Hello,

We sell toys and small drones under our own brand and have them made under contract. For next year we want a foldable quadcopter with a gel blaster: it films, and it fires soaked gel beads. Plan on 100,000 a year. The factory price has to stay below 24 dollars, packed.

Folded, with its bead supply on, it must fit a box of 155 x 100 x 170 mm. Open, it may measure 340 x 270 mm over the blades. Loaded and ready to fly it must weigh less than 250 g. Our safety file covers one 3.7 V lithium cell, so please stay with that. We want 0.16 hours of hover on 28 W. The battery must change without tools and charge from our micro USB lead.

It carries 22 g of wet beads, 7 to 8 mm across, and gives at least 70 shots a filling and two shots a second. Beads should fly 5 m from standing height, with no more than 0.08 J at the muzzle. The blaster must come off by hand, so that the rest can fly alone. Soaked beads drip, and the water must not reach motors or boards.

The pilot sees live video, from straight ahead to straight down. Beginners will fly it in living rooms and calm gardens, so it should hold its place indoors by itself. The front should look like a three-lens camera. Our clip-on blade guards fit a round step of 14.4 mm at each rotor.

Your factory should be a normal toy electronics maker: board assembly, plastics moulding and blowing, ultrasonic welding, printing and packing in house, with outside suppliers for stamping, die casting, turned parts, plating, springs, tube, motors and cells.

Please send us a concept with your reasons.

Regards,
Product manager, flying toys

The designer's answer:

**What the brief asks of the airframe**

I budget 178 g without beads. The parts may add up to about 189 g, so I size for 189 + 23 = 212 g, or 2.1 N. Each rotor lifts 0.52 N in hover. For tumbles I take a knock of 10 N, about five times the weight.

**1. Rotors large enough for 28 W, with blades that fold**

Each rotor sweeps 118 mm (5.2 mm to the blade pivot plus 53.6 mm of blade, doubled).
- Air speed through the disc: √(0.52 / (2 × 1.2 × 0.0109)) = 4.5 m/s, so the ideal power is 2.3 W a rotor.
- At a figure of merit of 0.6 the shaft needs 3.8 W. At an estimated 7,100 rpm that is 5.1 mN m.
- A 1503 outrunner of 3,800 KV gives 6 mN m rated and 8.3 peak. Peak thrust is therefore about 1.6 times the weight, or 0.83 N a rotor.

Rigid propellers lose. Folded, the front and rear rotor centres lie 76.5 mm apart lengthwise, so even turned along the arms, rigid propellers of 118 mm would make it 194 mm long. The box could take propellers of 78 mm at most, but they need 4 × 3.5 / 0.6 = 23 W at the shafts, which leaves too little of the 28 W for the losses of small motors. So each blade swings on its own post and spin opens it.

**2. Arms that fold about vertical pins**

With a horizontal fold axis, lift would try to fold the arm: 0.83 N × 74 mm = 61 mN m. About a vertical axis only the motor's reaction acts, 8.3 mN m at most. A plastic tab in a notch can hold that; I estimate its hold at 50 mN m, to be tested. Each notch lies a degree past its stop, so the tab presses the arm against the stop.

The front arms swing 125° and the rear ones 100°. Open, the rotors on one side clear each other by 5 mm. The front pivots lie 20.7 mm above the rear ones, so the rear rotors fold in under the front arms. The front pair must open first.

The pins are 4.6 mm, moulded in one with the hull and greased, with 0.1 mm of play. Metal bushes would add at least four parts for a joint that is moved by hand, and would raise the price.

**3. One air launcher, one motor, one turn a shot**

Two spinning wheels would be the simple launcher. For 12 m/s, 16 mm wheels need 14,300 rpm, and a fixed gap must grip soft beads that vary by 1 mm. I choose a spring piston.
- The main spring (0.5 mm wire, 4.7 mm mean diameter, 34 coils) has a rate of about 0.155 N/mm. It is fitted 21 mm short, at 3.3 N, and reaches 5.4 N after a draw of about 14 mm.
- That stroke releases 0.155 × (35² − 21²) / 2 = 61 mJ. Even without losses a bead stays under 0.08 J.
- The piston sweeps 100 mm² × 14 mm = 1.4 cm³. The barrel liner holds 0.8 cm³.
- The sector gear has a 6 mm pitch radius, so its teeth need 5.4 × 6 = 32 mN m plus friction. Its cam needs more, because the nozzle takes the piston back with it against both springs: about 6.9 N × 6.5 mm = 45 mN m. A small brushed motor through 81:1 gives 40 rated and 80 stalled, so it is overloaded for a moment in each turn; its life is to be tested.

The same gear carries a cam. In each turn the cam pulls the nozzle back so that a bead drops, then seven teeth draw the piston and let it go. This saves a second motor, which serves the price.

The barrel is fixed and the pilot aims with the aircraft. A 0.2 g bead at 12 m/s changes the speed of 212 g by only about 11 mm/s.

The liner is drawn aluminium tube, 8 x 0.35 mm. A moulded bore with 0.6° of draft would widen by 0.4 mm over its 19 mm and leak air past the bead.

**4. Keeping bead water out of the works**

The bottle sits above the breech. A spout under the breech drains it ahead of the launcher motor, a hood covers that motor, and a floor closes the foot. The launcher's foot sits in a closed well of the top shell, but the two hook slots beside it open into the hull. Two hooks of unequal width hold the launcher, so it goes on one way only and a firm pull should take it off.

**5. A camera pod that looks down without touching the floor**

The pod tilts 90° between two yoke walls. A 1.7 g servo gives 8 mN m rated; even 9 g lying 10 mm off the axis needs only 0.9. The far pivot is hollow and passes the leads. The pod's chin sweeps a radius of 20.4 mm, so the belly stands on skids that leave it 1.2 mm.

The face has two real cameras and one dummy lens, which gives the look for less money. A third camera faces down from the belly for optical flow, on a bus of its own, so it works during live video.

**6. A battery that slides out at the tail**

Hover takes 28 / 3.7 = 7.6 A; the peak is 16 A. A 1,300 mAh cell of 15 C gives 19.5 A, and the blade connector is rated for 20 A. The cell, charger and socket share a welded case with a thumb latch. A rib underneath refuses it upside down.

**7. Wires through moving joints**

Five wires run inside each arm, loop round the pivot post and unwind as the arm opens. They end in keyed plugs on the main board. The rear bundles pass under the video board, clear of the battery.

**How the pieces are made**

- Hull, arms, covers, pod and launcher halves: moulded ABS, walls of about 1 mm, 0.6° of draft. At 100,000 a year a mould costs little per piece. Arms are channels open below, so each comes off a plain core.
- Gears, piston, cylinder and detent tabs: moulded acetal, because they slide or flex.
- Blades: moulded PA6, in two hands.
- Lamp lenses: PC. Camera window: acrylic.
- Bottle: blown PET, 0.6 mm wall.
- Bright trim: plated ABS.
- Springs: coiled stainless wire.
- Circuit boards: FR4, assembled in house.
- Bought: motors, servo, cameras, cell, connectors, axles, O-ring and screws. The 33 tapping screws come in two lengths.

**Assembly**

1. Fit the battery plug, front detent tabs, main board and nose lamp to the frame.
2. Build each arm: motor, wires, lamp and cover, then blades by hand of rotation.
3. Close the pod. Fit it to the belly with the cheeks, rear arms and video board.
4. Screw the belly to the frame, seat the front arms and plug in every lead but the launcher socket's while the main board is open.
5. Plug that one in and put on the top shell. Its screws go in from below, with the rear arms swung out.
6. Nest cylinder, piston, collar, breech and sector gear, and lay them in the left launcher half. Add the nozzle spring, gears and motor and close it. The main spring goes in afterwards, through the tail, so nobody closes the housing against it.
7. Slide in the battery, clip on the launcher, plug in its lead and screw in the bottle.

For service, four screws open the launcher. With the battery out and the arms open, two tail screws and two pivot screws free the top shell.

**Check against the brief**

| Target | Verdict |
|---|---|
| Folded 155 x 100 x 170 mm | Met: 137 x 89 x 150 |
| Open 340 x 270 mm | Met: 300 x 240 |
| Under 250 g loaded | Met by estimate: 212 g; the parts run about 11 g over my 178 g budget |
| One 3.7 V cell | Met |
| 0.16 h hover on 28 W | To be tested: 4.8 Wh / 28 W = 0.17 h, so it uses 93% of the cell and leaves too little for sag and landing. A larger cell or less hover power must be worked out |
| 22 g payload | Not shown yet: the bottle is 40 mm across, so 104 beads of 7.2 mm have room in its body and 12 below, and 116 × 0.195 g = 22.6 g; that is barely enough, so a filling must be weighed. If it falls short, the bottle must grow taller; the box leaves 20 mm. A bottle of 33 mm would save about 1 g of PET, but leave room for only 82 beads, or 16 g |
| 70 shots a filling | Met by estimate: room for 116 of 7.2 mm, or about 116 × (7.2 / 8)³ = 85 of 8 mm; a bottle of 33 mm would take only about 60 of those |
| Two shots a second | To be tested: geared for three |
| 5 m range | To be tested: I expect 6 m, less with beads under 7.2 mm; 8 mm beads must squeeze into the 7.3 mm bore |
| 0.08 J | Met: the spring releases 0.061 J |
| Video, ahead to down | Met: 90° |
| Holds its place indoors | To be tested: the flow camera also needs a height sensor, which the model doesn't name yet |
| Three-lens look | Met |
| Tool-free battery, micro USB | Met: it charges outside the aircraft |
| Blaster off by hand | To be tested: the hooks' 0.55 mm catches slope to let go, but the pull must be worked out |
| Water kept out | To be tested: the hook slots are the weak spot and must be closed from below, which isn't drawn yet |
| Guard step 14.4 mm | Open: draft takes it from 14.4 to 14.5 mm, and less than half its round stands clear of the motor seat. A guard must be tried on; if it slips, the step must move outward |
| 24 dollars | Not costed: parts, labour and packing must be priced before release; served by one launcher motor, plastic pivots, the dummy lens and moulded gears |

Trade-offs, and what they leave open:
- The charger gives 0.3 A, so a charge takes about five hours.
- Beads under the 7.3 mm bore let air past and fly shorter. Those of 7 mm must reach 5 m too, so the liner may need a tighter bore.
- The skids are only 27 mm apart over their outsides. Open, a rear foot catches the aircraft after about 7° of sideways lean; folded, it tips easily. A wider stance is still to be worked out.
- The tilt drive has no slip clutch, so a forced pod loads the servo's gears. It needs one, or a servo that bears being turned by hand.
- The camera is not stabilised.
- A 10 N knock up or down at a front motor stresses the arm beside its pivot (5.2 × 4.7² / 6 = 19 mm³) to 10 × 68 / 19 = 36 MPa, close to what ABS bears, even before the corners of the wire opening raise it. The root needs more depth or a tougher plastic, and a drop test must prove it.

design.py (build123d, millimetres) builds the pieces and their assembly, and ends with product, the parts list, where each made piece names the folder of its shop programs. Its other words: bodies: what moves as one, the first standing still; joins: how the copies of a body hold; joints: a tree, each at 0 in the pose drawn; stops: copies that meet at the end of a range; couples: gears, screws, belts and cables; followers: pushed along until they touch; springs: their two ends; cables: drawn only; order: each copy with the way it comes from, and how far; show: about six seconds of the product at work; bends: pressed aside as the other moves; limbs: a latch, tab or flap that bends as part of its piece; yearly: how many are made in a year; spec: the ratings, loads, sizes and flows of such a product; drives: what moves each axis; tools: tool points with their payload; balances: it walks, flies, swims or balances. Part 1 of 3:

FILE: design.py
"""Folding toy quadcopter with a tilting camera pod and a gel bead launcher, folded. x is its left, y runs aft, z is up."""

import math
from functools import cache

from build123d import *


UP, DOWN, AFT, FORWARD, LEFT, RIGHT = (0, 0, 1), (0, 0, -1), (0, 1, 0), (0, -1, 0), (1, 0, 0), (-1, 0, 0)
SIDES = (1, -1)

# Mouldings and their screws
WALL, PRESS = 1.0, 0.08
DRAFT = math.tan(math.radians(0.6))
SHUT = math.tan(math.radians(4))  # the lean of an edge at which steel shuts on steel
FILLET = WALL / 2  # in the inside corners between walls
PILOT, CLEAR, RECESS = 1.1, 1.6, 3.2  # for 1.4 tapping screws: pilot, clearance hole, room for the head
BOSS, WELL = 3.3, 5.5  # outside of a screw boss, and of the well that sinks a head

# Hull
HULL_HALF, HULL_FRONT, HULL_TAIL, TUNNEL_HALF = 17, -30, 55, 15.65
FLOOR_Z, SEAM_Z, DECK_Z, RIM_Z = 7, 18, 31.4, 41  # belly, its seam, roof of the battery tunnel, rim of the top shell
PANEL_LINE = [(-32, 38.7), (2, 38.7), (28, 25.2), (57, 25.2)]
# Sections of its back, a step apart: height in the middle, ridge (x, z), height of the facet at the hull's side
CROWN_FRONT, CROWN_STEP = -59.6, 16.5
CROWN = [(49.6, 4.6, 49.8, 39), (51.7, 6.1, 52.5, 44), (53.4, 7.4, 54.3, 48.2), (54.2, 7.8, 54.4, 50.4),
         (53.6, 7.6, 53.2, 49.8), (51.8, 7.2, 51.2, 48), (49.6, 6.6, 49.1, 45.7), (46.8, 6, 46.3, 42.8)]
DECK_PLAN = [(7.1, -57.8), (7.1, -56.4), (8.4, -56.4), (17.4, -28.7), (14.3, -28.7), (14.2, 1.8), (16.6, 3.6), (16.4, 17.4), (12.8, 21.2), (9.6, 44), (8.3, 54.4, 3)]
DECK_ROOM = [(5.95, -60), (5.95, -52.4), (8.6, -52.4), (16, -29.9), (13.2, -29.9), (13.2, 2.4), (15.6, 4.2), (15.4, 16.9), (11.8, 20.7), (8.6, 43.9), (7.4, 53.4, 2)]
SEAT_Z, SEAT_FRONT = 55, -26  # the launcher's seat on the top shell
SOCKET_Y, SOCKET_HALF, SOCKET_Z = (-24, -2), 5.25, 46.2  # a closed well for its foot, between the slots of two hooks
WELL_Y, FOOT_PLAY, CRUSH_Y = (-21.1, -4.9), 0.15, (-18.5, -7.5)
HOOK_HALVES, HOOK_CATCH = (2.9, 4.3), 0.55  # the rear hook is the wider, so that the launcher goes on one way only
LAMP_Y, LAMP_Z, LAMP_D, LAMP_HALF, LAMP_DISC = -56.5, 43.9, 8.2, 5.5, (6.2, 9.7)
LAMP_PEG_Y, CHIN_Z = -47.5, 41
LAMP_LEG_PITCH, LAMP_LEG_HOLE = 2.54, 1.2  # for the legs of a 5 mm LED (T-1 3/4)
TAIL_WINDOW, TAIL_HUMP = [(6.9, 47.4), (6.3, 52.6, 1.5)], 1.8
BUTTON_Y, BUTTON_D = 9, 5.8
TAIL_SCREW, NOSE_SCREW_Y, DRIVER_HOLE = (11.8, 50.4), -27.2, 3.4
DECK_PLUG, DECK_SOCKET, DECK_SOCKET_Z = (-10.2, 15), (3.4, 4.4), (47, 52.6)  # for the launcher's lead
BEZEL, BEZEL_D, BEZEL_Z = (8.3, -21.5), 10.8, 3.2
SKID_X, SKID_WIDTH = 12.6, 2.2
SKID_Z = -3.6
SKIDS = [[(-19.5, 7.5), (-18.8, 4.4), (-17, 4.4), (-16.9, SKID_Z), (-5, SKID_Z), (-1, 7.5)], [(34, 7.5), (39, SKID_Z), (46, SKID_Z), (49, 7.5)]]
DOME_D, DOME_Z = 3.4, 5.8  # between the bezels
BELT_LINE = [(-28.4, 14.2), (-23.3, 14.2), (-18.7, 13.3), (24, 13.3)]  # a step along the belly's flank
# Raised panels on the flanks, with two wedges cut from the front one and small ribs over the long one
FLANK_X, FLANK_Z, FLANK_RIBS = 17.05, (18.5, 33.4), (-8.6, -3.9)
FLANK_PANELS = [[(-28, 18.5), (-13.6, 18.5), (-14.1, 20.2), (-24, 21.4), (-14.9, 22.8), (-15.9, 26), (-24, 27.2), (-16.7, 28.6), (-16.9, 29.3), (-16.9, 33.4), (-28, 33.4)],
                [(-16.3, 33.4), (-16.3, 29.3), (-13.3, 19.4), (-11.9, 18.5), (24, 18.5), (24, 26.6), (19, 29.2), (-11.3, 29.2), (-12.9, 33.4)]]
VENT_PITCH, VENT_ROWS, VENT_LENGTH = 3.6, (-7, 4, 15), 9

# Arm pivots; heights from the underside of the eye
FRONT_PIVOT, REAR_PIVOT = (28.4, -21.6, 41), (26.4, 42.4, 20.3)
FRONT_SWING, REAR_SWING = 125, 100  # open, it spans 300 x 240 over the blades, and the rotors stand evenly round its centre of mass
EYE_D, EYE_HIGH, PIN_D, POST_D, CUP_D, REAR_LUG_D = 11, 4.85, 4.6, 6.4, 14.6, 12.8
EYE_PLAY = 0.1  # on the diameter, and endwise; greased
CUP_FLOOR, CUP_RIM, LUG_Z, CUP_MOUTH = -6.1, -2.3, 4.9, 125
NECK_HALF = 5.4
TOP_RIM = [(-62, 40.5), (-56.5, 40.6), (-38.5, 35.6), (-32, 29.3), (-31, 29.3), (-30.1, FRONT_PIVOT[2] + LUG_Z), (0.5, FRONT_PIVOT[2] + LUG_Z), (0.8, RIM_Z), (60, RIM_Z)]  # its steps lean 3 degrees
TAB_LEAN, TAB_FACE, TAB_THICK, TAB_Z, TAB_HIGH, TAB_ROOT = 4, 5.8, 1.6, 0.4, 4, (11, 16)  # the detent tab
NOTCH_R, NOTCH_D, TAB_PRELOAD, NOTCH_LEAD = 6, 2.2, 0.35, 1  # each notch lies a degree beyond its stop, so that the tab presses the arm against it
DOG_ANGLES, DOG_R, DOG_HIGH = (150, 270), 5, 1.7  # on top of the eye, it stops the open arm

# Arms, along their own y. Rows: y, inner side, outer side, top. The walls have their full depth as far as root, and are thick as far as flare
FRONT_ARM = dict(swing=FRONT_SWING, motor=(1.6, 73.9), seat=8.7, root=22.5, flare=26, screws=[(2, 26), (-1.6, 63.6), (4.8, 63.6)], lamp_y=45.5,
                 rows=[(0, -5.4, 5.4, 4.7), (20, -5.4, 5.5, 4.7), (28, -5.3, 5.7, 5.4), (36, -5.2, 5.9, 7.2), (47, -5, 6.6, 8.3), (58, -4.8, 7.6, 8.7), (64, -5.6, 8.8, 8.7), (70, -6.6, 9.8, 8.7)],
                 keel=[(0, 0), (10, 0), (22, -1.4), (30, -2.6), (34, -4.6), (66, -0.3), (95, -0.3)])
REAR_ARM = dict(swing=REAR_SWING, motor=(3.5, 66.6), seat=-2, root=12, flare=14, screws=[(2, 26), (3.5, 55.6)], lamp_y=41,
                rows=[(0, -5.4, 5.4, 4.7), (12, -5.4, 5.6, 4.7), (22, -4.6, 6.9, 3.7), (46, -2.6, 8.4, 1.3), (52, -2.4, 8.8, 0.4), (56, -2.4, 9.2, -1.4), (62, -2.8, 9.8, -2)],
                keel=[(0, 0), (8, 0), (16.5, -3.8), (22, -7.1), (58, -11), (90, -11)])
SEAT_D, SEAT_WALL, ARM_CHAMFER = 19.4, 1.4, 1.2
GUARD_D, GUARD_OUT, GUARD_HIGH = 14.4, 5.2, 6.2  # the step that a propeller guard clips on
COVER_THICK, COVER_START, WIRE_WAY = 1.2, 10, (-3.1, 2.7)
LEG_D, LEG_TIP, LEG_LENGTH, LEG_OUT, FOOT_LENGTH = 9.6, 5.4, 32, 3.2, 2.8
ARM_LENS = (4.6, 18)

# Motors and blades
BASE_D, BELL_D, BELL_Z, CAP_Z = 14, 18, (1.1, 7.7), 8.6
MOTOR_HOLES, MOTOR_HOLE_R = (90, 210, 330), 4.5  # three M1.6 on a 9 circle
BLADE_R, BLADE_POST, BLADE_PLAY = 5.2, 2.5, 0.1
HUB_D, HUB_HIGH, HUB_SEAT, BLADE_HEAD = 5.9, 5, 3.9, (4, 0.9)
BLADE_Z, POST_Z = CAP_Z + BLADE_PLAY / 2, CAP_Z + HUB_SEAT + BLADE_PLAY
# along the blade: distance, leading edge (across, height), trailing edge (across, height), thickness
BLADE = [(1.6, 1.9, 3.1, -1.9, 3.1, 1.3), (4, 3.4, 3.6, -2.6, 2.6, 1.2), (7, 5.6, 4.3, -3.8, 1.7, 1.1), (11.5, 7.2, 4.8, -5.6, 0.4, 1), (18, 7.5, 4.9, -7.4, -0.7, 0.9),
         (27, 6.8, 4.4, -7.9, -1, 0.8), (37, 5.2, 3.7, -6.7, -0.6, 0.8), (46, 3.8, 3, -4.8, 0, 0.7), (51, 2.9, 2.6, -3.2, 0.5, 0.7), (53.6, 1.8, 2.2, -1, 1.2, 0.7)]

# Camera pod and yoke
TILT_Y, TILT_Z, TILT_RANGE = -49, 18, 90
POD_SEAM, POD_SIDE, WINDOW_Y = -58, 14.2, -60.4
WINDOW_GATE_X = 5  # a notch of its seat makes room for the vestige
POD_RIM = [(10.8, 1.2, 4), (13.6, 6, 4), (POD_SIDE, 12), (POD_SIDE, 23), (16.8, 30, 2.5), (12.4, 35.4, 3)]
POD_FRONT = [(10.2, 1.8, 3.4), (12.7, 6, 3.4), (13, 12), (13.3, 20.6), (16.3, 29.9, 1.6), (12.3, 34.1, 1.8)]
POD_BACK = [(-58, 0), (-47, 0.2), (-43.5, 0.7), (-41, 1.6), (-39.3, 2.9), (-38.3, 4.4)]  # y, inset
UPPER_FIELD = [(0.9, 22.6), (12.1, 20.2), (14.9, 29.6), (11.7, 32.9), (0.9, 32.9)]
LOWER_FIELD = [(11.3, 6.2), (11.9, 18.6), (0, 21.1), (-11.9, 18.6), (-11.3, 6.2)]
LENSES, LENS_D, LENS_NECK = [(7.7, 26.4), (-7.7, 26.4), (0, 13.2)], 6.2, 1.2
CAMERA_SQUARE, CAMERA_DEEP, CAMERA_TURNS = 8, 5.1, (0, -90)  # one nose camera stands upright and one lies on its side
POD_SCREWS, POD_SCREW_Y = (4.7, 31.7), -47
SERVO_X, SERVO_HALF, SERVO_Z, SERVO_SQUARE = (-6.9, 8.6), 3.2, (14.8, 28.4), 2.9
YOKE_X, YOKE_THICK, YOKE_BEND, YOKE_ROOT = 18.4, 1.2, -40, (10.3, -29.2)
CHEEK_X, CHEEK_BAND = 28, 26.2
CHEEK_SIDE = [(-59.1, 9.2, 7), (-28, 9.2), (-28, 28.1), (-40, 28.1), (-59.1, 26.4, 7.5)]
CHEEK_PLAN = [(9, -62), (30, -62), (30, -42.2), (17.1, -30.4), (9, -30.4)]
CHEEK_SCREW, CHEEK_SCREW_Z = (24.6, -54.9), 21.4
HEEL_SCREW = (20.2, -37.2)  # a few millimetres ahead of the belly's corner, where the cheek has room for a boss
RING_D, RING_SPIGOT, RING_STUB, RING_SLIT, RING_WAIST = 14.6, 6.8, 5, 1.2, 17

# Battery and boards
BATTERY_AT, BATTERY_HALF, BATTERY_LENGTH, BATTERY_HIGH = (0, -19, 18.1), 15.2, 80, 11.9
PLUG_Y, PLUG_TIP = BATTERY_AT[1] - 1.3, BATTERY_AT[1] + 5.5  # the face of the battery's plug, and the tips of its blades
GRIP_Y, GRIP_PITCH, GRIP_HIGH = 74.3, 1.6, 0.7  # ribs on the end that stands out of the tail
KEY_X, KEY_WIDTH, KEY_HIGH = -6, 1, 1  # a rib underneath, which the tunnel refuses upside down
CELL, CELL_Y = (27, 58, 9.5), 43
LATCH_ROOT, LATCH_BARB, LATCH_HALF, LATCH_TOP, LATCH_THICK, LATCH_CATCH, LATCH_BEND = 62, 71.8, 5.2, 1.25, 1.4, 0.7, 6.2
LATCH_RELIEF = 0.5  # under the tongue, so that it clears a swollen cell when it is pressed
CHARGER, CHARGER_AT = (27.6, 11, 0.8), (0, 6.8, 6)
POWER_X, POWER_PITCH, USB_AT, CHARGE_LAMP, CELL_PADS = 6, 4.8, (-8.3, 4.4), (-3, 10.4), (6, 9.8)
POWER_SLOTS, POWER_SLOT_Z = [(POWER_X + x - 0.9, POWER_X + x + 0.9) for x in (-2.5, 2.5)], CHARGER_AT[2] + 1.2  # in the battery's case, for the plug's blades
MAIN_BOARD, MAIN_AT, MAIN_HOLES = (29, 64, 1), (0, 13, 35.5), [(x, y) for x in (12, -12) for y in (-29.5, 29.5)]
BOARD_PROP = (7.6, 5.5)  # bears the main board under its key and sockets
VIDEO_BOARD, VIDEO_AT, VIDEO_HOLES = (22, 42, 0.8), (0, 9, 11.8), [(-8.5, -18.5), (8.5, -18.5)]
MAIN_TONGUE = (-1, 10.6, -38)  # reaches over the battery plug
MOTOR_PLUGS, PLUG_PITCH = [(side * x, y) for x, y in ((10.7, -19.5), (2.8, 18)) for side in SIDES], 2.5  # keyed five-way sockets, JST EH
MAIN_PLUGS = {"battery": (POWER_X, -35.3), "servo": (-5.1, -29.1), "launcher": (10.7, -7.2), "video": (-11.2, -7.2), "nose lamp": (-11.2, 0), "aerial": (6.9, -4.8)}
AERIAL, AERIAL_Y = (14, 6, 0.3), 46
VIDEO_PLUGS = [(0, -17.5), (-7.5, -11.6), (-7.5, -3.4), (7.5, -11.6)]  # to the main board, the two nose cameras and the flow camera

# Launcher
BORE_Z, FEED_Y, MUZZLE_Y, BEAD_D = 75.5, -36.3, -72.5, 7.2
CASE_HALF, BULGE_X, BARREL_D, BARREL_Y, SPIGOT_D, SPIGOT_LENGTH = 10, 16, 13, -64.8, 11.2, 2.8
CASE_SIDE = [(-28, SEAT_Z), (-1, SEAT_Z), (6, 64, 4), (6, 73.5), (10.9, 80.6, 2), (10.4, 84.7), (3.4, 84.7), (-19.6, 111.2, 24.2), (-37.3, 80.8), (-38.8, 70, 9)]
BULGE_BASE = [(-28, 56.6), (-4, 56.6), (5.1, 65.5, 5), (4.8, 73.5, 5), (-2.4, 81.5, 6), (-35.9, 81.5), (-37.7, 70.2, 8)]
BULGE_FACE = [(-29, 62), (-5, 59.4), (1, 64.5, 3), (1, 71.5, 3), (-5, 76.8, 4), (-35.3, 76.8), (-35.9, 70.6, 6)]
ARCH, DIMPLE_R, DIMPLE_ANGLES = (-15.5, 68.3), 22.6, range(54, 136, 13)
LEAD_Z, LEAD_GRIP = 57.6, (0.5, 1.4)  # where the lead leaves the housing; depth and height of the notch in which the halves pinch it
LEAD_SLOT_Y, LEAD_SLOT_WIDE, LEAD_SLOT_X = -28.3, 1.8, 7.2  # lets the lead out under the motor, away from the gears
TAIL_HALF, TAIL_Z, TAIL_END = 4.9, (76.2, 86.2), 24
TAIL_RAIL = (0.35, 1.9)  # along the upper and lower edge of each side
SPOUT_Y, SPOUT_D, SPOUT_Z = -39.6, 3.4, 66.8  # the nub under the barrel drains the breech
CAP_AT, CAP_D, CAP_HIGH, CAP_PEG = (-8.6, 68.6), 13.4, 4.9, 4.4
COLLAR_D, COLLAR_Z, FUNNEL_Z, THROAT_Z = 28, (99.7, 106), (85.5, 94), 83
BOTTLE_D, BOTTLE_Z, BOTTLE_HIGH, BOTTLE_WALL = 40, 98.4, 48.4, 0.6
NECK_D, NECK_WALL, COLLAR_BORE = 22.6, 0.7, 23.2
NECK_LEAD, THREAD_Z, THREAD_HIGH, LUG_ANGLES = 6, 2.6, 0.9, (112, 140)  # a thread of two starts, under two lugs of the collar
# Its mechanism
LINER_D, LINER_WALL, LINER_Y, BREECH_D, BREECH_Y = 8, 0.35, (-64.7, -45.7), 10.7, (-49.5, -29.4)  # the liner is gel barrel tube with a bore of 7.3
FEED_D, THROAT_D, LIP_D, NOZZLE_D, NOZZLE_TIP, NOZZLE_TRAVEL = 8.5, 7.4, 6.9, 7.7, -41, 9.8  # for beads of 7 to 8
STIRRER_X, STIRRER_TIP, STIRRER_KNEE, STIRRER_HALF = 2.1, (-41.1, 95.5), (-33, 90.6), 0.8
STIRRER_SLOT = (7.8, 9.55)  # from the collar's axis; here its slot is open straight through
AIR_Z, AIR_BORE, HEAD_Y, MOUTH_Y = 81.2, 11.3, -28.4, -10.3
GROOVE_D, GROOVE, SEAL_CORD = 7.9, (1, 3.1), 1.5  # the piston's O-ring floats in it
FLANGE_Z, FLANGE_END, GUIDE_PLUG = (76.4, 77.6), -18.6, 4
PISTON_Y, PISTON_TRAVEL, RACK_X, RACK_FIRST, WING = (-27.3, -6.5), 14.6, (8.55, 10.15), -18.2, 3.5
STRAP_X, STRAP_Z = (7.1, 8.8), 75.6  # ties the rack to the piston's wing, over the sector's wheel
SLOT_HALF = 1.25  # of the rails in which cylinder and piston slide
FIN_X = (8.85, 8.3)  # reach of the cylinder's fins; the right one leaves room for the vestige of its gate
PEG_AT, PEG_Y, PEG_SEAT_Y, POCKET_HALF = (-1, 72.2), (-27.2, -12), 1.6, 1.7  # the nozzle spring lies on a peg under the cylinder, and ends in a pocket
TAPPET_X, TAPPET_Y, TAPPET_Z = (3.9, 5.05), -19.9, 69.5  # the lug by which the cam draws the cylinder back
CAM_R, CAM_HUB, CAM_TIP, CAM_DWELL, CAM_RETURN = 6.85, 3.5, 178, 20, 45
SECTOR_MODULE, SECTOR_FULL, SECTOR_TEETH, SECTOR_REST = 0.5, 24, 7, -37
MODULE, WHEEL, PINION, SHIFT = 0.4, 38, 10, 0.4
FINE_MODULE, FIRST_WHEEL = 0.3, 56
AXLE_D, AXLE_LENGTH, GEAR_BORE = 1.5, 26, 1.56
PINION_X, FIRST_X, SECOND_X, SECTOR_X = (-10.6, -8.6), (-10.1, -8.7, 1.1, 3.2), (1.2, 3, 8.5), (3.3, 3.85, 5.2, 8.4, 10.2)  # faces of the gears; the last stage is eight modules wide
SECTOR_AT, IDLER_ANGLE, MOTOR_ANGLE = (-17, 67.5), -20, 196
GUN_MOTOR, GUN_MOTOR_CORNER, GUN_MOTOR_X = (10, 8, 11.6), 2.7, -8.1
GUN_SCREWS, GUN_SCREW_X = [(-11.6, 90.6), (-24.2, 57.9), (3.1, 67.5)], -4

RACK_Z = SECTOR_AT[1] + SECTOR_MODULE * SECTOR_FULL / 2
LINER_LENGTH = LINER_Y[1] - LINER_Y[0]
GUIDE_Y, GUIDE_SCREW = TAIL_END - GUIDE_PLUG, (TAIL_END - GUIDE_PLUG / 2 - 0.4, AIR_Z)


def polar(centre, radius, degrees):
    return centre[0] + radius * math.cos(math.radians(degrees)), centre[1] + radius * math.sin(math.radians(degrees))


IDLER_AT = polar(SECTOR_AT, MODULE * (WHEEL + PINION) / 2, IDLER_ANGLE)
GUN_MOTOR_AT = polar(SECTOR_AT, FINE_MODULE * (FIRST_WHEEL + PINION) / 2, MOTOR_ANGLE)


# Features. An outline is a list of corners (u, v) or (u, v, radius), drawn square to the axis "x" (y, z), "y" (x, z) or "z" (x, y).

def point(u, v, w, axis):
    return Vector(*{"x": (w, u, v), "y": (u, w, v), "z": (u, v, w)}[axis])


def rectangle(u0, u1, v0, v1, radius=0):
    return [(u0, v0, radius), (u1, v0, radius), (u1, v1, radius), (u0, v1, radius)]


def symmetric(half):
    return [*half, *((-c[0], *c[1:]) for c in reversed(half))]


def bow(radius, start, end, before, after):
    """The corners of an arc about the origin between two angles, with a straight run before and after it."""
    quarter = (end - start) / 4
    arc = [(*polar((0, 0), radius / math.cos(math.radians(quarter)), start + k * quarter), radius) for k in (1, 3)]
    return [polar(polar((0, 0), radius, start), before, start - 90), *arc, polar(polar((0, 0), radius, end), after, end + 90)]


def ring_sector(inner, outer, start, end):
    return [polar((0, 0), radius, start + (end - start) * k / 4) for radius, steps in ((outer, range(5)), (inner, range(4, -1, -1))) for k in steps]


def outline(corners, w, axis="z", inset=0):
    """The closed wire of these corners at height w, moved inward by inset."""
    spots = [Vector(c[0], c[1]) for c in corners]
    hand = math.copysign(1, sum(a.cross(b).Z for a, b in zip(spots, spots[1:] + spots[:1])))
    runs = []
    for k, corner in enumerate(corners):
        come, go = (spots[k] - spots[k - 1]).normalized(), (spots[(k + 1) % len(spots)] - spots[k]).normalized()
        turn = math.atan2(come.cross(go).Z, come.dot(go))
        left = Vector(0, 0, 1).cross(come + go).normalized()
        tip = spots[k] + left * (hand * inset / math.cos(turn / 2))
        if len(corner) > 2 and corner[2]:
            radius = max(corner[2] - inset * hand * math.copysign(1, turn), 0.2)
            reach, rise = radius * math.tan(abs(turn) / 2), math.copysign(radius / math.cos(turn / 2) - radius, turn)
            runs.append([tip - come * reach, tip + left * rise, tip + go * reach])
        else:
            runs.append([tip])
    runs = [[point(p.X, p.Y, w, axis) for p in run] for run in runs]
    edges = []
    for run, following in zip(runs, runs[1:] + runs[:1]):
        if len(run) == 3:
            edges.append(Edge.make_three_point_arc(*run))
        if (following[0] - run[-1]).length > 1e-5:
            edges.append(Edge.make_line(run[-1], following[0]))
    return Wire(edges)


def stack(corners, levels, axis="z"):
    """An outline lofted through levels of (height, inset): drafts, chamfers and crowns."""
    return Solid.make_loft([outline(corners, w, axis, inset) for w, inset in levels], ruled=True)


def slab(corners, w0, w1, axis="z", inset=0):
    """An outline extruded square."""
    return Solid.extrude(Face(outline(corners, w0, axis, inset)), point(0, 0, w1 - w0, axis))


def taper(corners, w0, w1, axis="z", inset=0):
    """An outline extruded with draft, full size at w0."""
    return stack(corners, [(w0, inset), (w1, inset + abs(w1 - w0) * DRAFT)], axis)


def rib(corners, root, tip, axis="z"):
    """An outline extruded with draft, true size at its tip."""
    return stack(corners, [(root, -abs(tip - root) * DRAFT), (tip, 0)], axis)


def turned(centre, profile, axis="z"):
    """A profile of (radius, height) corners revolved about an axis through centre."""
    wire = outline(profile, 0, "y")
    solid = Solid.revolve(Face(wire), 360, Axis.Z)
    return Plane(point(*centre, 0, axis), x_dir=(0, 1, 0) if axis == "x" else (1, 0, 0), z_dir=point(0, 0, 1, axis)).location * solid


def rod(centre, steps, axis="z"):
    """A solid of revolution through steps of (height, diameter)."""
    return turned(centre, [(0, steps[0][0]), *((d / 2, w) for w, d in steps), (0, steps[-1][0])], axis)


def pin(centre, w0, w1, d, axis="z"):
    return rod(centre, [(w0, d), (w1, d)], axis)


def post(centre, root, tip, d, axis="z"):
    """A boss, or the core pin of a hole, with draft; d at its tip."""
    return rod(centre, [(root, d + 2 * abs(tip - root) * DRAFT), (tip, d)], axis)


def flank(root, tip, width):
    """One side of a rib or boss that rises with draft and a fillet from the face of a wall at root; of that width at its tip."""
    foot, buried = width / 2 + abs(tip - root) * DRAFT, root - math.copysign(0.3, tip - root)
    return [(foot + FILLET + 0.02, buried), (foot + FILLET + 0.02, root), (foot, root, FILLET), (width / 2, tip)]


def standing(middle, root, tip, width):
    """The section of such a rib."""
    return [(middle + u, *rest) for u, *rest in symmetric(flank(root, tip, width))]


def footed(centre, root, tip, d, axis="z"):
    """Such a boss."""
    side = flank(root, tip, d)
    return turned(centre, [(0, side[0][1]), *side, (0, tip)], axis)


def rounded(solid, where, radius=FILLET):
    """With a radius on those of its sharp edges whose middles lie where asked. On a core, it gives the moulding its fillets."""
    normals = {}
    for face in solid.faces():
        for edge in face.edges():
            if where(edge @ 0.5):
                normals.setdefault(edge, []).append(face.normal_at(edge @ 0.5))
    return solid.fillet(radius, [edge for edge, pair in normals.items() if pair[0].get_angle(pair[-1]) > 25])


def cove(corner, ways, w0, w1, axis):
    """A fillet laid in a square inside corner, whose two faces run from it in the signs of ways."""
    (u, v), (du, dv) = corner, ways
    steps = [(-0.2, -0.2, 0), (FILLET, -0.2, 0), (FILLET, 0, 0), (0, 0, FILLET), (0, FILLET, 0), (-0.2, FILLET, 0)]
    return slab([(u + du * a, v + dv * b, radius) for a, b, radius in steps], w0, w1, axis)


def head_hole(centre, mouth, seat, end, axis="z"):
    """The recess for a tapping screw's head, and its clearance hole."""
    return rod(centre, [(mouth, RECESS + 2 * abs(seat - mouth) * DRAFT), (seat, RECESS), (seat, CLEAR), (end, CLEAR)], axis)


def pilot(centre, mouth, floor, axis="z"):
    way = math.copysign(1, floor - mouth)
    return rod(centre, [(mouth - 0.1 * way, PILOT + 0.4), (mouth + 0.1 * way, PILOT), (floor, PILOT)], axis)


def paired(*solids):
    """These and their mirror images on the right side."""
    return [*solids, *(s.mirror(Plane.YZ) for s in solids)]


def union(first, *others):
    return first + list(others)


def along(line, y):
    """The height of a polyline at y."""
    return next(z0 + (z1 - z0) * (y - y0) / (y1 - y0) for (y0, z0), (y1, z1) in zip(line, line[1:]) if y <= y1)


# Arm pivots, drawn about the pivot: y along the folded arm, the hull toward -x

def at_front(solid):
    return Pos(FRONT_PIVOT) * solid


def at_rear(solid):
    return Pos(REAR_PIVOT) * solid.mirror(Plane.XZ)


def on_tab(u, v):
    """A place u along the detent tab and v from the pivot."""
    return polar(polar((0, 0), v, 180 + TAB_LEAN), u, 90 + TAB_LEAN)


def shoulder_root(pivot):
    reach = pivot[0] - HULL_HALF + 1
    return [(-reach, -7.9), (-5.4, -4.3), (-NECK_HALF - 0.1, 3), (-NECK_HALF - 0.1, 17.2), (-reach, 17.2)]


def tab_outline():
    """In (u, v); a rib of the pocket stands in the notch of its root."""
    (root, end), back = TAB_ROOT, TAB_FACE + TAB_THICK
    return [(-1.5, TAB_FACE), (end, TAB_FACE), (end, back), (end - 1.5, back), (end - 1.5, back - 0.5), (root + 2.2, back - 0.5), (root + 2.2, back), (-1.5, back)]


def pivot_cup(pivot):
    """The cup under an arm's eye, with the wall in front of the open arm and the clamp of the detent tab; and the room in it."""
    root, top = shoulder_root(pivot), TAB_Z + TAB_HIGH
    low = union(rod((0, 0), [(CUP_FLOOR, CUP_D - 1.2), (CUP_FLOOR + 0.6, CUP_D - 0.1), (CUP_RIM, CUP_D)]), taper(root, CUP_RIM, CUP_FLOOR))
    front_wall = [(root[0][0] + 0.4, -7.7), root[1], (-3, 0), (root[0][0] + 0.4, 0)]
    behind_arm = Rot(0, 0, -CUP_MOUTH) * taper(rectangle(NECK_HALF + 0.15, 30, -30, 3.9), CUP_RIM, LUG_Z)
    high = union(post((0, 0), CUP_RIM, LUG_Z, CUP_D - 0.2), taper(front_wall, CUP_RIM, LUG_Z, inset=0.05)) & behind_arm
    clamp = rib([(-NECK_HALF - 0.25, 10.6), (-NECK_HALF - 0.25, 16.8), (-10, 16.5), (-10, 10.3)], CUP_RIM - 1, top)
    slot = stack([on_tab(*corner) for corner in tab_outline()], [(TAB_Z, PRESS / 2), (top - 1.2, PRESS / 2), (top + 0.1, -0.05)])
    way = [(root[0][0] - 1.5, -6), (-9.4, -5.1), (-5, -2.8), (-4, 2.2), (-6.7, 2.4), (-6.7, 9.4), (root[0][0] - 1.5, 9.4)]
    floor = CUP_FLOOR + 1.2
    room = union(*(rounded(core, lambda at: at.Z < floor + 0.1) for core in (post((0, 0), LUG_Z + 1, floor, CUP_D - 2.4), rib(way, LUG_Z + 1, floor)))) - footed((0, 0), floor, 0, POST_D)
    return [low, high, clamp - slot, pin((0, 0), CUP_RIM - 1, -EYE_PLAY / 2, POST_D + 0.4)], room


def pivot_pin(swing, lug_d):
    """The pin that hangs from a lug through the arm's eye and is screwed down on the post, with the block that the eye's dog stops on."""
    stop, reach = DOG_ANGLES[0] - swing - 0.2, lug_d / 2 - 0.8
    return union(rod((0, 0), [(LUG_Z + 2.4, POST_D + 0.15), (LUG_Z, POST_D), (LUG_Z, PIN_D + 0.2), (0.3, PIN_D), (-EYE_PLAY / 2, PIN_D - 0.7)]),
                 slab(ring_sector(POST_D / 2 - 0.2, reach, stop - 45, stop), LUG_Z, LUG_Z + 2.4))


def pivot_holes():
    return head_hole((0, 0), CUP_FLOOR - 1, -1.2, 0), pilot((0, 0), -EYE_PLAY / 2, 4.6)


def make_detent_tab():
    """A flexing tab whose bump presses into the notches of an arm's eye."""
    with BuildPart() as tab:
        with BuildSketch():
            Polygon(*((-v, u) for u, v in tab_outline()), align=None)
            with Locations((TAB_PRELOAD - NOTCH_R, 0)):
                Circle(NOTCH_D / 2)
        extrude(amount=TAB_HIGH / 2, both=True)
    return tab.part


# Hull

def hull_plan(grown=0, corner=None):
    return rectangle(-HULL_HALF - grown, HULL_HALF + grown, HULL_FRONT - grown, HULL_TAIL + grown, corner or 1.4 + grown)


def across(profile):
    """A side profile, right across the product."""
    return slab(profile, -60, 60, "x")


@cache
def crown(sunk=0):
    """The back of the top shell from nose to tail: a facet on each side, and between the ridges a scoop that becomes an arch."""
    sections = []
    for k, (middle, ridge_x, ridge_z, foot_z) in enumerate(CROWN):
        y, side = CROWN_FRONT + k * CROWN_STEP, [(ridge_x - 0.2 * sunk, ridge_z - 1.1 * sunk), (HULL_HALF + 0.6, foot_z - 1.2 * sunk), (HULL_HALF + 0.6, 26)]
        corners = [Vector(x, y, z) for x, z in symmetric(side)]
        sections.append(Wire([Edge.make_spline([corners[-1], (0, y, middle - sunk), corners[0]]), *(Edge.make_line(a, b) for a, b in zip(corners, corners[1:]))]))
    return Solid.make_loft(sections)


def skirt(inset=0):
    """The sloping flanks behind the shoulders."""
    low, high = rectangle(-HULL_HALF, HULL_HALF, -0.6, HULL_TAIL), symmetric([(13.6, -0.5), (8.6, 53.4)])
    return Solid.make_loft([outline(low, RIM_Z - 1, inset=inset), outline(low, 42.8 - 0.7 * inset, inset=inset + 0.05), outline([high[3], *high[:3]], 47 - 1.3 * inset, inset=inset)], ruled=True)


def deck_socket():
    (x, y), (wide, long) = DECK_PLUG, DECK_SOCKET
    return rectangle(x - wide / 2, x + wide / 2, y - long / 2, y + long / 2)


def make_top_shell():
    lug = [(-17.4, -8.2), *bow(CUP_D / 2, 222, 406, 1, 31.3)]
    lug_room = [(-18, -7.2), *bow(CUP_D / 2 - 1.2, 222, 406, 1.8, 24), (-18, 21)]
    socket = [rounded(rib(rectangle(-SOCKET_HALF, SOCKET_HALF, *WELL_Y), 58, SOCKET_Z + WALL), lambda at: at.Z < SOCKET_Z + WALL + 0.1, 0.4),
              *(rib(rectangle(-half - 0.2, half + 0.2, y, y + way * 1.8), 58, SOCKET_Z - 1) for y, half, way in zip(SOCKET_Y, HOOK_HALVES, SIDES))]
    tail_bosses = paired(post(TAIL_SCREW, 46, DECK_Z + 3.6, BOSS))
    with BuildPart() as shell:
        add(union(taper(symmetric(DECK_PLAN), 28, 58), skirt()) & crown())
        add(paired(at_front(stack(lug, [(LUG_Z - 5.5, -0.07), (LUG_Z + 1.7, 0.03), (LUG_Z + 3.4, 1.7)]))))  # shoulder lugs
        add(paired(*(rib([(13, 48.6), (19, 48.6), (18.6, 49.5), (14.2, 52.3), (13, 52.3)], y, y + WALL, "y") for y in (-15.6, -11.6))))  # fins on them
        add(taper(rectangle(-7.4, 7.4, SEAT_FRONT + 0.4, 0.5, 1), SEAT_Z - 2.4, SEAT_Z))  # the launcher's seat
        add(across([*TOP_RIM, (60, 20), (-62, 20)]), mode=Mode.SUBTRACT)
        add(paired(pin((LAMP_Y, LAMP_Z), 5, 10, 7.9, "x") & taper(rectangle(3, 8.7, -64, -50), 39, 50)))  # lugs of the nose lamp
        add(paired(pin((LAMP_Y, LAMP_Z), 7, 11, LAMP_DISC[0], "x") & taper(rectangle(3, LAMP_DISC[1], -64, -50), 39, 50)))  # their round ends
        vault = rounded(union(taper(symmetric(DECK_ROOM), 28, 58), skirt(WALL + 0.1)) & crown(1.3), lambda at: abs(at.X) > 9 and at.Z > 46.8)
        room = union(vault, *paired(at_front(taper(lug_room, LUG_Z - 0.5, LUG_Z + 1.9))), taper(rectangle(-13, 13, -2, 4), RIM_Z - 1, 47))
        room -= rib(rectangle(-SOCKET_HALF - 1.2, SOCKET_HALF + 1.2, SOCKET_Y[0] - 1.2, SOCKET_Y[1] + 1.2), 57, SOCKET_Z)
        room = rounded(room, lambda at: abs(at.X) < SOCKET_HALF + 1.5 and at.Z > 52)  # round the foot of the socket
        add(room - [post((0, BUTTON_Y), 56, 51.4, BUTTON_D + 2.6), post((0, LAMP_PEG_Y), 54, CHIN_Z + 2.6, 4.2)], mode=Mode.SUBTRACT)
        add(stack(deck_socket(), [(DECK_SOCKET_Z[0] + 1, -1.05), (51.3, -1.1), (DECK_SOCKET_Z[1], -1.05)]))  # sleeve of the launcher's socket
        add([*paired(at_front(pivot_pin(FRONT_SWING, CUP_D))), *(boss & union(skirt(WALL / 2), slab(hull_plan(), 30, RIM_Z)) for boss in tail_bosses)])
        add([*socket, stack(deck_socket(), [(DECK_SOCKET_Z[0], -0.03), (DECK_SOCKET_Z[1] + 1, -0.09)]), post((0, BUTTON_Y), 56, 50, BUTTON_D + 0.3), slab(symmetric(TAIL_WINDOW), 44.6, 53), pin((LAMP_Y, LAMP_Z), -5.66, 5.66, LAMP_D + 0.3, "x"), pin((0, LAMP_PEG_Y), CHIN_Z, CHIN_Z + 5.2, 2.1),
             *paired(at_front(pivot_holes()[1]), pilot(TAIL_SCREW, DECK_Z + 3.6, DECK_Z + 8.6),
                     at_front(pin((0, 0), LUG_Z + 2.9, LUG_Z + 4, 7.6)),  # dimple over the pivot
                     at_front(slab([(-3.8, 5.2), (-2, 6.6), (-12.4, 18.4), (-12.8, 14.4)], LUG_Z + 2.9, LUG_Z + 4)))], mode=Mode.SUBTRACT)
    return shell.part


def plug_window(rear):
    """Lets the blades of the battery plug through, as far as rear; its sides lean, for cavity and core shut on each other in it."""
    floor, top = BATTERY_AT[2] + CHARGER_AT[2] + CHARGER[2], DECK_Z + WALL + 1
    return stack(rectangle(POWER_X - 3.6, POWER_X + 3.6, PLUG_Y - 0.4, rear), [(floor, 0), (top, (floor - top) * SHUT)])


def make_frame():
    """The lower shell: battery tunnel, board deck, chin, the cups of the front arms and the lugs of the rear arms."""
    lug_z, top_z = FRONT_PIVOT[2] + LUG_Z, DECK_Z + WALL
    cup, cup_room = pivot_cup(FRONT_PIVOT)
    lug = [(-12, -8.6), *bow(REAR_LUG_D / 2, 222, 450, 1, 12)]
    holes = [(MAIN_AT[0] + x, MAIN_AT[1] + y) for x, y in MAIN_HOLES]
    plug_y, plug_z = PLUG_Y, BATTERY_AT[2] + CHARGER_AT[2] + CHARGER[2]
    with BuildPart() as frame:
        add(taper(hull_plan(-0.1), PANEL_LINE[0][1] + 0.2, SEAM_Z))
        add(taper(hull_plan(0.2), PANEL_LINE[-1][1] - 1, lug_z + 1) & across([*PANEL_LINE, (57, RIM_Z), (0.6, RIM_Z), (0.4, lug_z), (-32, lug_z)]))
        add(slab(symmetric([(15.4, -29.5), (8.2, -51.6)]), 30, 50) & across([(-29, 36), (-44, CHIN_Z - 1.1), (-52, CHIN_Z - 1.1), (-52, CHIN_Z), (-44, CHIN_Z), (-30.6, 37.6), (-30.5, 39), (-29, 39)]))  # chin
        add(rod((0, LAMP_PEG_Y), [(CHIN_Z - 0.5, 2), (CHIN_Z + 4.1, 1.9), (CHIN_Z + 4.5, 1.3)]))
        add(paired(*map(at_front, cup), at_rear(stack(lug, [(LUG_Z, 0), (LUG_Z + 1.7, 0.03), (LUG_Z + 3.4, 1.7)]))))
        add(paired(*(stack(panel, [(HULL_HALF - 0.6, -0.04), (FLANK_X, 0.04)], "x") for panel in (*FLANK_PANELS, *(rectangle(y - 0.5, y + 0.5, 30, FLANK_Z[1]) for y in FLANK_RIBS)))))
        add(paired(taper(rectangle(HULL_HALF - 0.6, FLANK_X + 0.08, FLANK_PANELS[0][0][0] - 0.1, FLANK_RIBS[-1] + 0.7), PANEL_LINE[0][1] + 0.1, FLANK_Z[1] - 0.2)))  # a bar ties them to the cup
        add(paired(cove((FLANK_X + 0.03, FRONT_PIVOT[2] + CUP_FLOOR + 0.01), (1, -1), FLANK_PANELS[0][0][0], FLANK_RIBS[-1] - 0.6, "y")))  # under the cups
        tunnel = taper(rectangle(-TUNNEL_HALF, TUNNEL_HALF, HULL_FRONT + 1.4, HULL_TAIL + 5), SEAM_Z - 0.5, DECK_Z)
        add(rounded(tunnel, lambda at: at.Z > SEAM_Z and at.Y < HULL_TAIL) - [rib(rectangle(-1.7, 1.7, HULL_FRONT, NOSE_SCREW_Y + 1.9), top_z, SEAM_Z),
                      rib(rectangle(POWER_X - 7.2, POWER_X + 7.2, plug_y - 5.2, plug_y + 1.1), top_z, plug_z - WALL)], mode=Mode.SUBTRACT)
        bay = rounded(taper(hull_plan(-WALL, 0.9), lug_z + 1, top_z), lambda at: at.Z < top_z + 0.1)
        add(bay - [*(footed(h, top_z, MAIN_AT[2], BOSS) for h in holes), *paired(footed(TAIL_SCREW, top_z, DECK_Z + 3.6, WELL + 0.3), footed(BOARD_PROP, top_z, MAIN_AT[2], 1.6))], mode=Mode.SUBTRACT)
        add(paired(at_front(cup_room), at_rear(taper([(-8.4, -4.7), *bow(REAR_LUG_D / 2 - 1.2, 222, 450, 2, 8.4)], LUG_Z - 0.5, LUG_Z + 1.9))), mode=Mode.SUBTRACT)
        add(paired(at_rear(pivot_pin(REAR_SWING, REAR_LUG_D) + post((0, 0), LUG_Z + 2.6, LUG_Z + 1.6, POST_D + 0.2))))
        add([stack(rectangle(POWER_X - 6, POWER_X + 6, plug_y - 4, plug_y), [(top_z + 1, -0.1), (plug_z + 2.5, -0.03), (plug_z, -0.03)]),
             plug_window(PLUG_TIP),  # pocket of the battery plug
             slab(rectangle(-14.6, -3, -27.8, -20.2, 1), DECK_Z - 1, top_z + 1),  # cable way through the deck
             *(slab(rectangle(-9, 9, *ends, 2), DECK_Z - 1, top_z + 1) for ends in ((-11.8, 4), (7, 24), (27, 44))),  # air windows
             slab(rectangle(-LATCH_HALF, LATCH_HALF, BATTERY_AT[1] + LATCH_BARB - 4, BATTERY_AT[1] + LATCH_BARB + 0.2), DECK_Z - 1, top_z + 1),  # the battery's latch catches here
             taper(rectangle(-15.2, -12.4, HULL_FRONT - 1, HULL_FRONT + 2), SEAM_Z - 1, 23),  # camera leads
             rib(rectangle(-4, 4, HULL_FRONT - 1, HULL_FRONT + 2), lug_z + 1, 41.5),  # nose lamp leads
             pilot((0, NOSE_SCREW_Y), SEAM_Z, SEAM_Z + 5), *(pilot(h, MAIN_AT[2], DECK_Z - 1) for h in holes),
             *paired(at_front(pivot_holes()[0]), at_rear(pivot_holes()[1]), head_hole(TAIL_SCREW, DECK_Z - 1, DECK_Z + 2.4, DECK_Z + 4))], mode=Mode.SUBTRACT)
    return frame.part


def yoke_strip(gap=0):
    """The plan of a yoke wall; with a gap."""
    inner = [YOKE_ROOT, (YOKE_X, YOKE_BEND, 2 * FILLET), (YOKE_X, -62)]
    outer = [(YOKE_X + YOKE_THICK + gap, -62), (YOKE_X + YOKE_THICK + gap, YOKE_BEND + 0.4), (YOKE_ROOT[0] + 1.5 + 1.2 * gap, YOKE_ROOT[1])]
    return [(0, YOKE_ROOT[1]), (0, -62), *outer] if gap else inner + outer


def belly_room(floor):
    """A trough with chamfered edges, all of whose corners are rounded."""
    def section(low, high):
        side = [(WALL + 0.38, SEAM_Z + 0.5, 0), (WALL + 0.5, FLOOR_Z + 3, 2 * FILLET), (3.5, floor, 2 * FILLET)]
        return [*((low + inset, z, radius) for inset, z, radius in side), *((high - inset, z, radius) for inset, z, radius in reversed(side))]
    corners = taper(hull_plan(-WALL - 0.3, 0.9), SEAM_Z + 1, FLOOR_Z)
    return slab(section(-HULL_HALF, HULL_HALF), -60, 60, "y") & across(section(HULL_FRONT, HULL_TAIL)) & corners

def make_belly():
    """The belly with its vents, bezels and skids, the walls of the camera yoke, the cups of the rear arms, and two holes through which the tail screws go in."""
    plan, inside_z = hull_plan(-0.3), FLOOR_Z + WALL + 0.1
    cup, cup_room = pivot_cup(REAR_PIVOT)
    holes = [(VIDEO_AT[0] + x, VIDEO_AT[1] + y) for x, y in VIDEO_HOLES]
    strip = stack(yoke_strip(), [(6, 0.08), (SEAM_Z, -0.05), (31, 0.09)])
    yoke = (strip & slab(CHEEK_SIDE, 5, 25, "x")) - across([(HULL_FRONT - 0.1, SEAM_Z), (-20, SEAM_Z), (-20, 35), (HULL_FRONT - 0.4, 35)])
    shelf = [(YOKE_X + 0.6, CHEEK_SCREW[1] - 1.6), (CHEEK_SCREW[0] + 1.7, CHEEK_SCREW[1] - 1.6, 1.5), (CHEEK_SCREW[0] + 1.7, CHEEK_SCREW[1] + 1.7, 1.5), (YOKE_X + 0.6, CHEEK_SCREW[1] + 1.7)]
    heel = [polar(HEEL_SCREW, 3.2, 185), polar(HEEL_SCREW, 3.2, 249), (*polar(HEEL_SCREW, 2.4, 352), 1.6), (*polar(HEEL_SCREW, 2.4, 82), 1.6)]
    blade = standing(SKID_X, FLOOR_Z, SKID_Z - 1, SKID_WIDTH - 0.26)  # the section of a skid
    with BuildPart() as belly:
        add(stack(plan, [(SEAM_Z, 0), (FLOOR_Z + 2.5, 0.1), (FLOOR_Z, 2.6)]))
        add(paired(yoke, stack(shelf, [(15.6, 0.03), (SEAM_Z, 0), (CHEEK_SCREW_Z - 1.1, 0.03)]), taper(heel, 15.4, 10.45),
                   *(at_rear(solid) - taper(hull_plan(-0.1), 27, SEAM_Z) for solid in cup)))
        add(paired(footed(BEZEL, FLOOR_Z, BEZEL_Z, BEZEL_D), *(across(skid) & slab(blade, -25, 52, "y") for skid in SKIDS)))
        add(paired(cove((HULL_HALF - 0.36, REAR_PIVOT[2] + CUP_FLOOR + 0.01), (1, -1), REAR_PIVOT[1] - 17, REAR_PIVOT[1] + 7.2, "y")))  # under the cups
        add(taper(hull_plan(-0.05), SEAM_Z, FLOOR_Z) & across([*BELT_LINE, (BELT_LINE[-1][0] + 2, SEAM_Z), (BELT_LINE[0][0] - 0.1, SEAM_Z)]))
        add(turned((0, BEZEL[1]), [(0, FLOOR_Z + 0.5), (DOME_D / 2, FLOOR_Z + 0.5), (DOME_D / 2, DOME_Z, 1.1), (0, DOME_Z)]))
        add([slab(rectangle(x - 0.6, x + 0.6, VENT_ROWS[0] - 6, VENT_ROWS[-1] + 7), FLOOR_Z - 1, FLOOR_Z + 0.5) for x in (VENT_PITCH * (k - 2.5) for k in range(6))])  # ribs
        room = union(belly_room(inside_z), *paired(post(BEZEL, inside_z + 0.5, BEZEL_Z + 1.8, BEZEL_D - 2.2)))
        add(room - [post((0, NOSE_SCREW_Y), FLOOR_Z, SEAM_Z + 1, WELL), *(footed(h, inside_z, VIDEO_AT[2], BOSS) for h in holes),
                    slab(standing(VIDEO_AT[1] + 19.55, inside_z, VIDEO_AT[2], 1.1), -5, 5, "x"),
                    *paired(*(rib(rectangle(14, 18, y, y + 1.1), FLOOR_Z, SEAM_Z + 1) for y in (-15, 3, 21)))], mode=Mode.SUBTRACT)  # the battery slides on these
        add(paired(at_rear(cup_room), rod(BEZEL, [(BEZEL_Z - 1, BEZEL_D - 2.2), (BEZEL_Z + 0.8, BEZEL_D - 2.2), (BEZEL_Z + 0.8, LENS_D + 0.1), (FLOOR_Z, LENS_D + 0.1)]),
                   rib(rectangle(YOKE_X - 1, YOKE_X + 2, TILT_Y - RING_STUB / 2 - 0.03, TILT_Y + RING_STUB / 2 + 0.03), 31, TILT_Z - RING_STUB / 2)), mode=Mode.SUBTRACT)
        add([*(slab(rectangle(x - 0.7, x + 0.7, max(y - VENT_LENGTH / 2, holes[0][1] + 2 if abs(x) > 6 else HULL_FRONT), y + VENT_LENGTH / 2), FLOOR_Z - 2, inside_z + 1) for x in (VENT_PITCH * k for k in range(-2, 3)) for y in VENT_ROWS),
             head_hole((0, NOSE_SCREW_Y), FLOOR_Z - 1, SEAM_Z - 1.1, SEAM_Z + 1), *(pilot(h, VIDEO_AT[2], inside_z - 0.05) for h in holes),
             *paired(at_rear(pivot_holes()[0]), pilot(CHEEK_SCREW, CHEEK_SCREW_Z - 1.1, 15), pilot(HEEL_SCREW, 10.45, 16),
                     post(TAIL_SCREW, FLOOR_Z - 1, inside_z + 2, DRIVER_HOLE)),
             slab(rectangle(KEY_X - KEY_WIDTH, KEY_X + KEY_WIDTH, HULL_TAIL - 3, HULL_TAIL + 1), BATTERY_AT[2] - KEY_HIGH - 0.3, SEAM_Z + 1)], mode=Mode.SUBTRACT)  # the battery's key passes here
        add(Pos(-BEZEL[0], BEZEL[1], inside_z) * Rot(0, 0, 180) * Compound(camera_ribs(-0.3, 1.2)))
    return belly.part


def cheek_holes(reach=5):
    return [head_hole(CHEEK_SCREW, 27 + reach, CHEEK_SCREW_Z, CHEEK_SCREW_Z - WALL - 0.1), pin(HEEL_SCREW, 9 - reach, 10.5, CLEAR)]


@cache
def make_left_cheek():
    keeper_z = TILT_Z + RING_STUB / 2 + 0.1
    skin = stack(CHEEK_SIDE, [(YOKE_X - 8, -0.08), (CHEEK_BAND, 0.09), (CHEEK_X, 2.2)], "x") & slab(CHEEK_PLAN, 0, 40)
    with BuildPart() as cheek:
        add(skin)
        room = stack(CHEEK_SIDE, [(YOKE_X - 9, WALL), (CHEEK_BAND - 0.5, WALL + 0.2), (CHEEK_X - WALL - 0.1, 2.7)], "x") & slab([(5, -62), (30, -62), (30, -43.6), (11, -26.2), (5, -26.2)], 0, 40)
        block = rib(rectangle(-60, CHEEK_SCREW[1] + 2.7, CHEEK_SCREW_Z - WALL, 30), CHEEK_X, CHEEK_SCREW[0] - 2.7, "x")
        add([rounded(room, lambda at: at.X > 12 and at.Y < -28.5) - block, slab(yoke_strip(0.15), 0, 40)], mode=Mode.SUBTRACT)
        add(rib(rectangle(TILT_Y - 0.6, TILT_Y + 0.6, keeper_z, 26.5), CHEEK_X, YOKE_X + 0.1, "x") & stack(CHEEK_SIDE, [(10, 0.4), (CHEEK_BAND - 0.2, 0.6), (CHEEK_X - 0.5, 2.4)], "x"))  # holds the pivot ring down
        add(cheek_holes(), mode=Mode.SUBTRACT)
    return cheek.part


def make_right_cheek():
    with BuildPart() as cheek:
        add(make_left_cheek())
        mirror(about=Plane.YZ, mode=Mode.REPLACE)
    return cheek.part


def lamp_seat(reach=6):
    """With a hole for each leg."""
    return post((0, 0), -reach, 0.3, 5.05, "y") + [post((side * LAMP_LEG_PITCH / 2, 0), 0, 4.6, LAMP_LEG_HOLE, "y") for side in SIDES]


def make_lamp_barrel():
    """Drawn about its own axis; the tongue behind goes over the peg on the chin."""
    reach, under = LAMP_PEG_Y - LAMP_Y, CHIN_Z - LAMP_Z
    with BuildPart() as barrel:
        add(rod((0, 0), [(-LAMP_HALF - 0.1, 1.6), (-LAMP_HALF, LAMP_D - 0.6), (-LAMP_HALF + 0.3, LAMP_D), (-3.4, LAMP_D), (-3.2, LAMP_D - 0.5),
                         (3.2, LAMP_D - 0.5), (3.4, LAMP_D), (LAMP_HALF - 0.3, LAMP_D), (LAMP_HALF, LAMP_D - 0.6), (LAMP_HALF + 0.1, 1.6)], "x"))
        add(rod((0, 0), [(-5.4, 7), (-1, 7.4)], "y"))
        add(slab(rectangle(-2.8, 2.8, 1, reach + 2.4, 0.8), under, under + 2.5))
        add([lamp_seat(), pin((0, reach), under - 1, 1, 2.1)], mode=Mode.SUBTRACT)
    return barrel.part


def make_tail_lens():
    (x0, y0), (x1, y1, _) = TAIL_WINDOW
    with BuildPart() as lens:
        add(Pos(0, 0, TAIL_HUMP) * crown() & stack(symmetric(TAIL_WINDOW), [(44, 0.05), (48.4, 0.11), (53, 1.1)]))
        add(crown(1.42) & slab(rectangle(-x1, x1, y0 - 1.6, y0 + 1), 44, 53))  # flange
        add([crown(2.6), crown() & taper(symmetric(TAIL_WINDOW), 42, 53, inset=1.3)], mode=Mode.SUBTRACT)
    return lens.part


def make_power_button():
    """From the switch up."""
    flange = 50.9 - MAIN_AT[2] - MAIN_BOARD[2] - 4.3
    with BuildPart() as button:
        with BuildSketch(Plane.XZ):
            Polygon((0, 0), (1.2, 0), (1.4, flange - 1.1), (3.9, flange - 1.1), (3.9, flange), (BUTTON_D / 2, flange), (BUTTON_D / 2, flange + 2.8), (BUTTON_D / 2 - 0.4, flange + 3.2),
                    (1.8, flange + 3.2), (0, flange + 2.4), align=None)
        revolve(axis=Axis.Z)
    return button.part


# Camera pod

def pod_body(inset=0):
    return stack(symmetric(POD_RIM), [(y - inset * (1 if k == 0 else k / 5), d + inset * (1 - k / 10)) for k, (y, d) in enumerate(POD_BACK)], "y")


def pod_bores(reach=18):
    return paired(pin((TILT_Y, TILT_Z), 12, reach, RING_SPIGOT + 0.2, "x"))


def make_pod_shell():
    servo = rectangle(SERVO_X[0] - 0.05, SERVO_X[1] + 0.05, SERVO_Z[0] - 0.05, SERVO_Z[1] + 0.05)
    back = POD_BACK[-1][0] - 1.05  # the inside of the back wall
    behind = rounded(taper(servo, TILT_Y + SERVO_HALF - 0.5, back, "y", inset=0.6), lambda at: at.Y > back - 0.1)
    coves = [cove((back + 0.01, SERVO_Z[0] - 1.31), (-1, -1), SERVO_X[0] - 1.3, SERVO_X[1] + 1.3, "x"), cove((SERVO_X[0] - 1.31, back + 0.01), (-1, -1), SERVO_Z[0] - 1.3, SERVO_Z[1] + 1.3, "z")]
    pocket = [union(taper(servo, -37, TILT_Y - 1, "y", inset=-1.3), *coves) - rib(servo, TILT_Y - 2, TILT_Y + SERVO_HALF, "y") - behind
              - paired(rib(rectangle(5, 12, TILT_Z - 3.6, TILT_Z + 3.6), TILT_Y - 2, TILT_Y + 3.7, "y"))]
    with BuildPart() as shell:
        add(pod_body())
        add(rounded(pod_body(1.05), lambda at: at.Y > back - 0.1) - [*pocket, *(post((0, z), -36, POD_SCREW_Y, WELL, "y") for z in POD_SCREWS)], mode=Mode.SUBTRACT)
        add([*(head_hole((0, z), -36, POD_SCREW_Y + 1.1, POD_SCREW_Y - 1, "y") for z in POD_SCREWS), *pod_bores(),
             *(rib(rectangle(-1.4, 1.4, z - 4 * (z < TILT_Z), z + 4 * (z > TILT_Z)), -36, -44.6, "y") for z in POD_SCREWS)], mode=Mode.SUBTRACT)
    return shell.part


def window_outline():
    return symmetric([(11.5, 6.6), (12.1, 20.4), (15, 29.7), (11.8, 32.9), (1.75, 32.9), (1.75, POD_SCREWS[1] - 1.9)])


def make_pod_face():
    fields = [LOWER_FIELD, UPPER_FIELD, [(-x, z) for x, z in UPPER_FIELD]]
    with BuildPart() as face:
        add(Solid.make_loft([outline(symmetric(POD_RIM), POD_SEAM, "y"), outline(symmetric(POD_FRONT), -61.2, "y"), outline(symmetric(POD_FRONT), -64.5, "y", 0.1)], ruled=True))
        add([slab([(-20, -61.1), (0, -63.9), (20, -61.1), (20, -70), (-20, -70)], 0, 40), across([(-61.3, 0), (-61.8, 6), (-64.1, 22), (-70, 22), (-70, 0)])], mode=Mode.SUBTRACT)  # prow and chin
        add([slab(window_outline(), POD_SEAM + 1, WINDOW_Y, "y"), *(stack([(*c, 0.5) for c in f], [(-64.6, -0.05), (-62, 0), (WINDOW_Y + 0.02, 0.95)], "y") for f in fields)], mode=Mode.SUBTRACT)
        add(slab(rectangle(WINDOW_GATE_X - 1.2, WINDOW_GATE_X + 1.2, 6.1, 7), POD_SEAM + 1, WINDOW_Y, "y"), mode=Mode.SUBTRACT)
        add([post((0, z), POD_SEAM - 0.5, POD_SCREW_Y, BOSS - 0.1, "y") for z in POD_SCREWS])
        add([pilot((0, z), POD_SCREW_Y, POD_SCREW_Y - 5, "y") for z in POD_SCREWS], mode=Mode.SUBTRACT)
    return face.part


def camera_ribs(root, tip):
    """On three sides of a camera's square base; its lead leaves by the fourth, toward -y, so that it goes in one way only."""
    return [Rot(0, 0, turn) * slab(rectangle(-2, 2, CAMERA_SQUARE / 2 + 0.05, CAMERA_SQUARE / 2 + 1.15), root, tip) for turn in (-90, 0, 90)]


def make_lens_window():
    with BuildPart() as window:
        add(slab(window_outline(), WINDOW_Y, WINDOW_Y + 1.1, "y", inset=0.08))
        with BuildSketch(Plane.XZ):
            with Locations(*LENSES):
                Circle(LENS_D / 2 + 0.05)
        extrude(amount=70, mode=Mode.SUBTRACT)
        add([place * one for place in POD_CAMERAS for one in camera_ribs(0.3 - LENS_NECK, -3.8)])
    return window.part


def make_dummy_lens():
    with BuildPart() as lens:
        with BuildSketch(Plane.XZ):
            Polygon((0, -0.7), (1.2, -1), (LENS_D / 2 - 0.4, 0), (LENS_D / 2, 0), (LENS_D / 2, -LENS_NECK), (3.7, -LENS_NECK), (3.7, -2.4), (0, -2.4), align=None)
        revolve(axis=Axis.Z)
    return lens.part
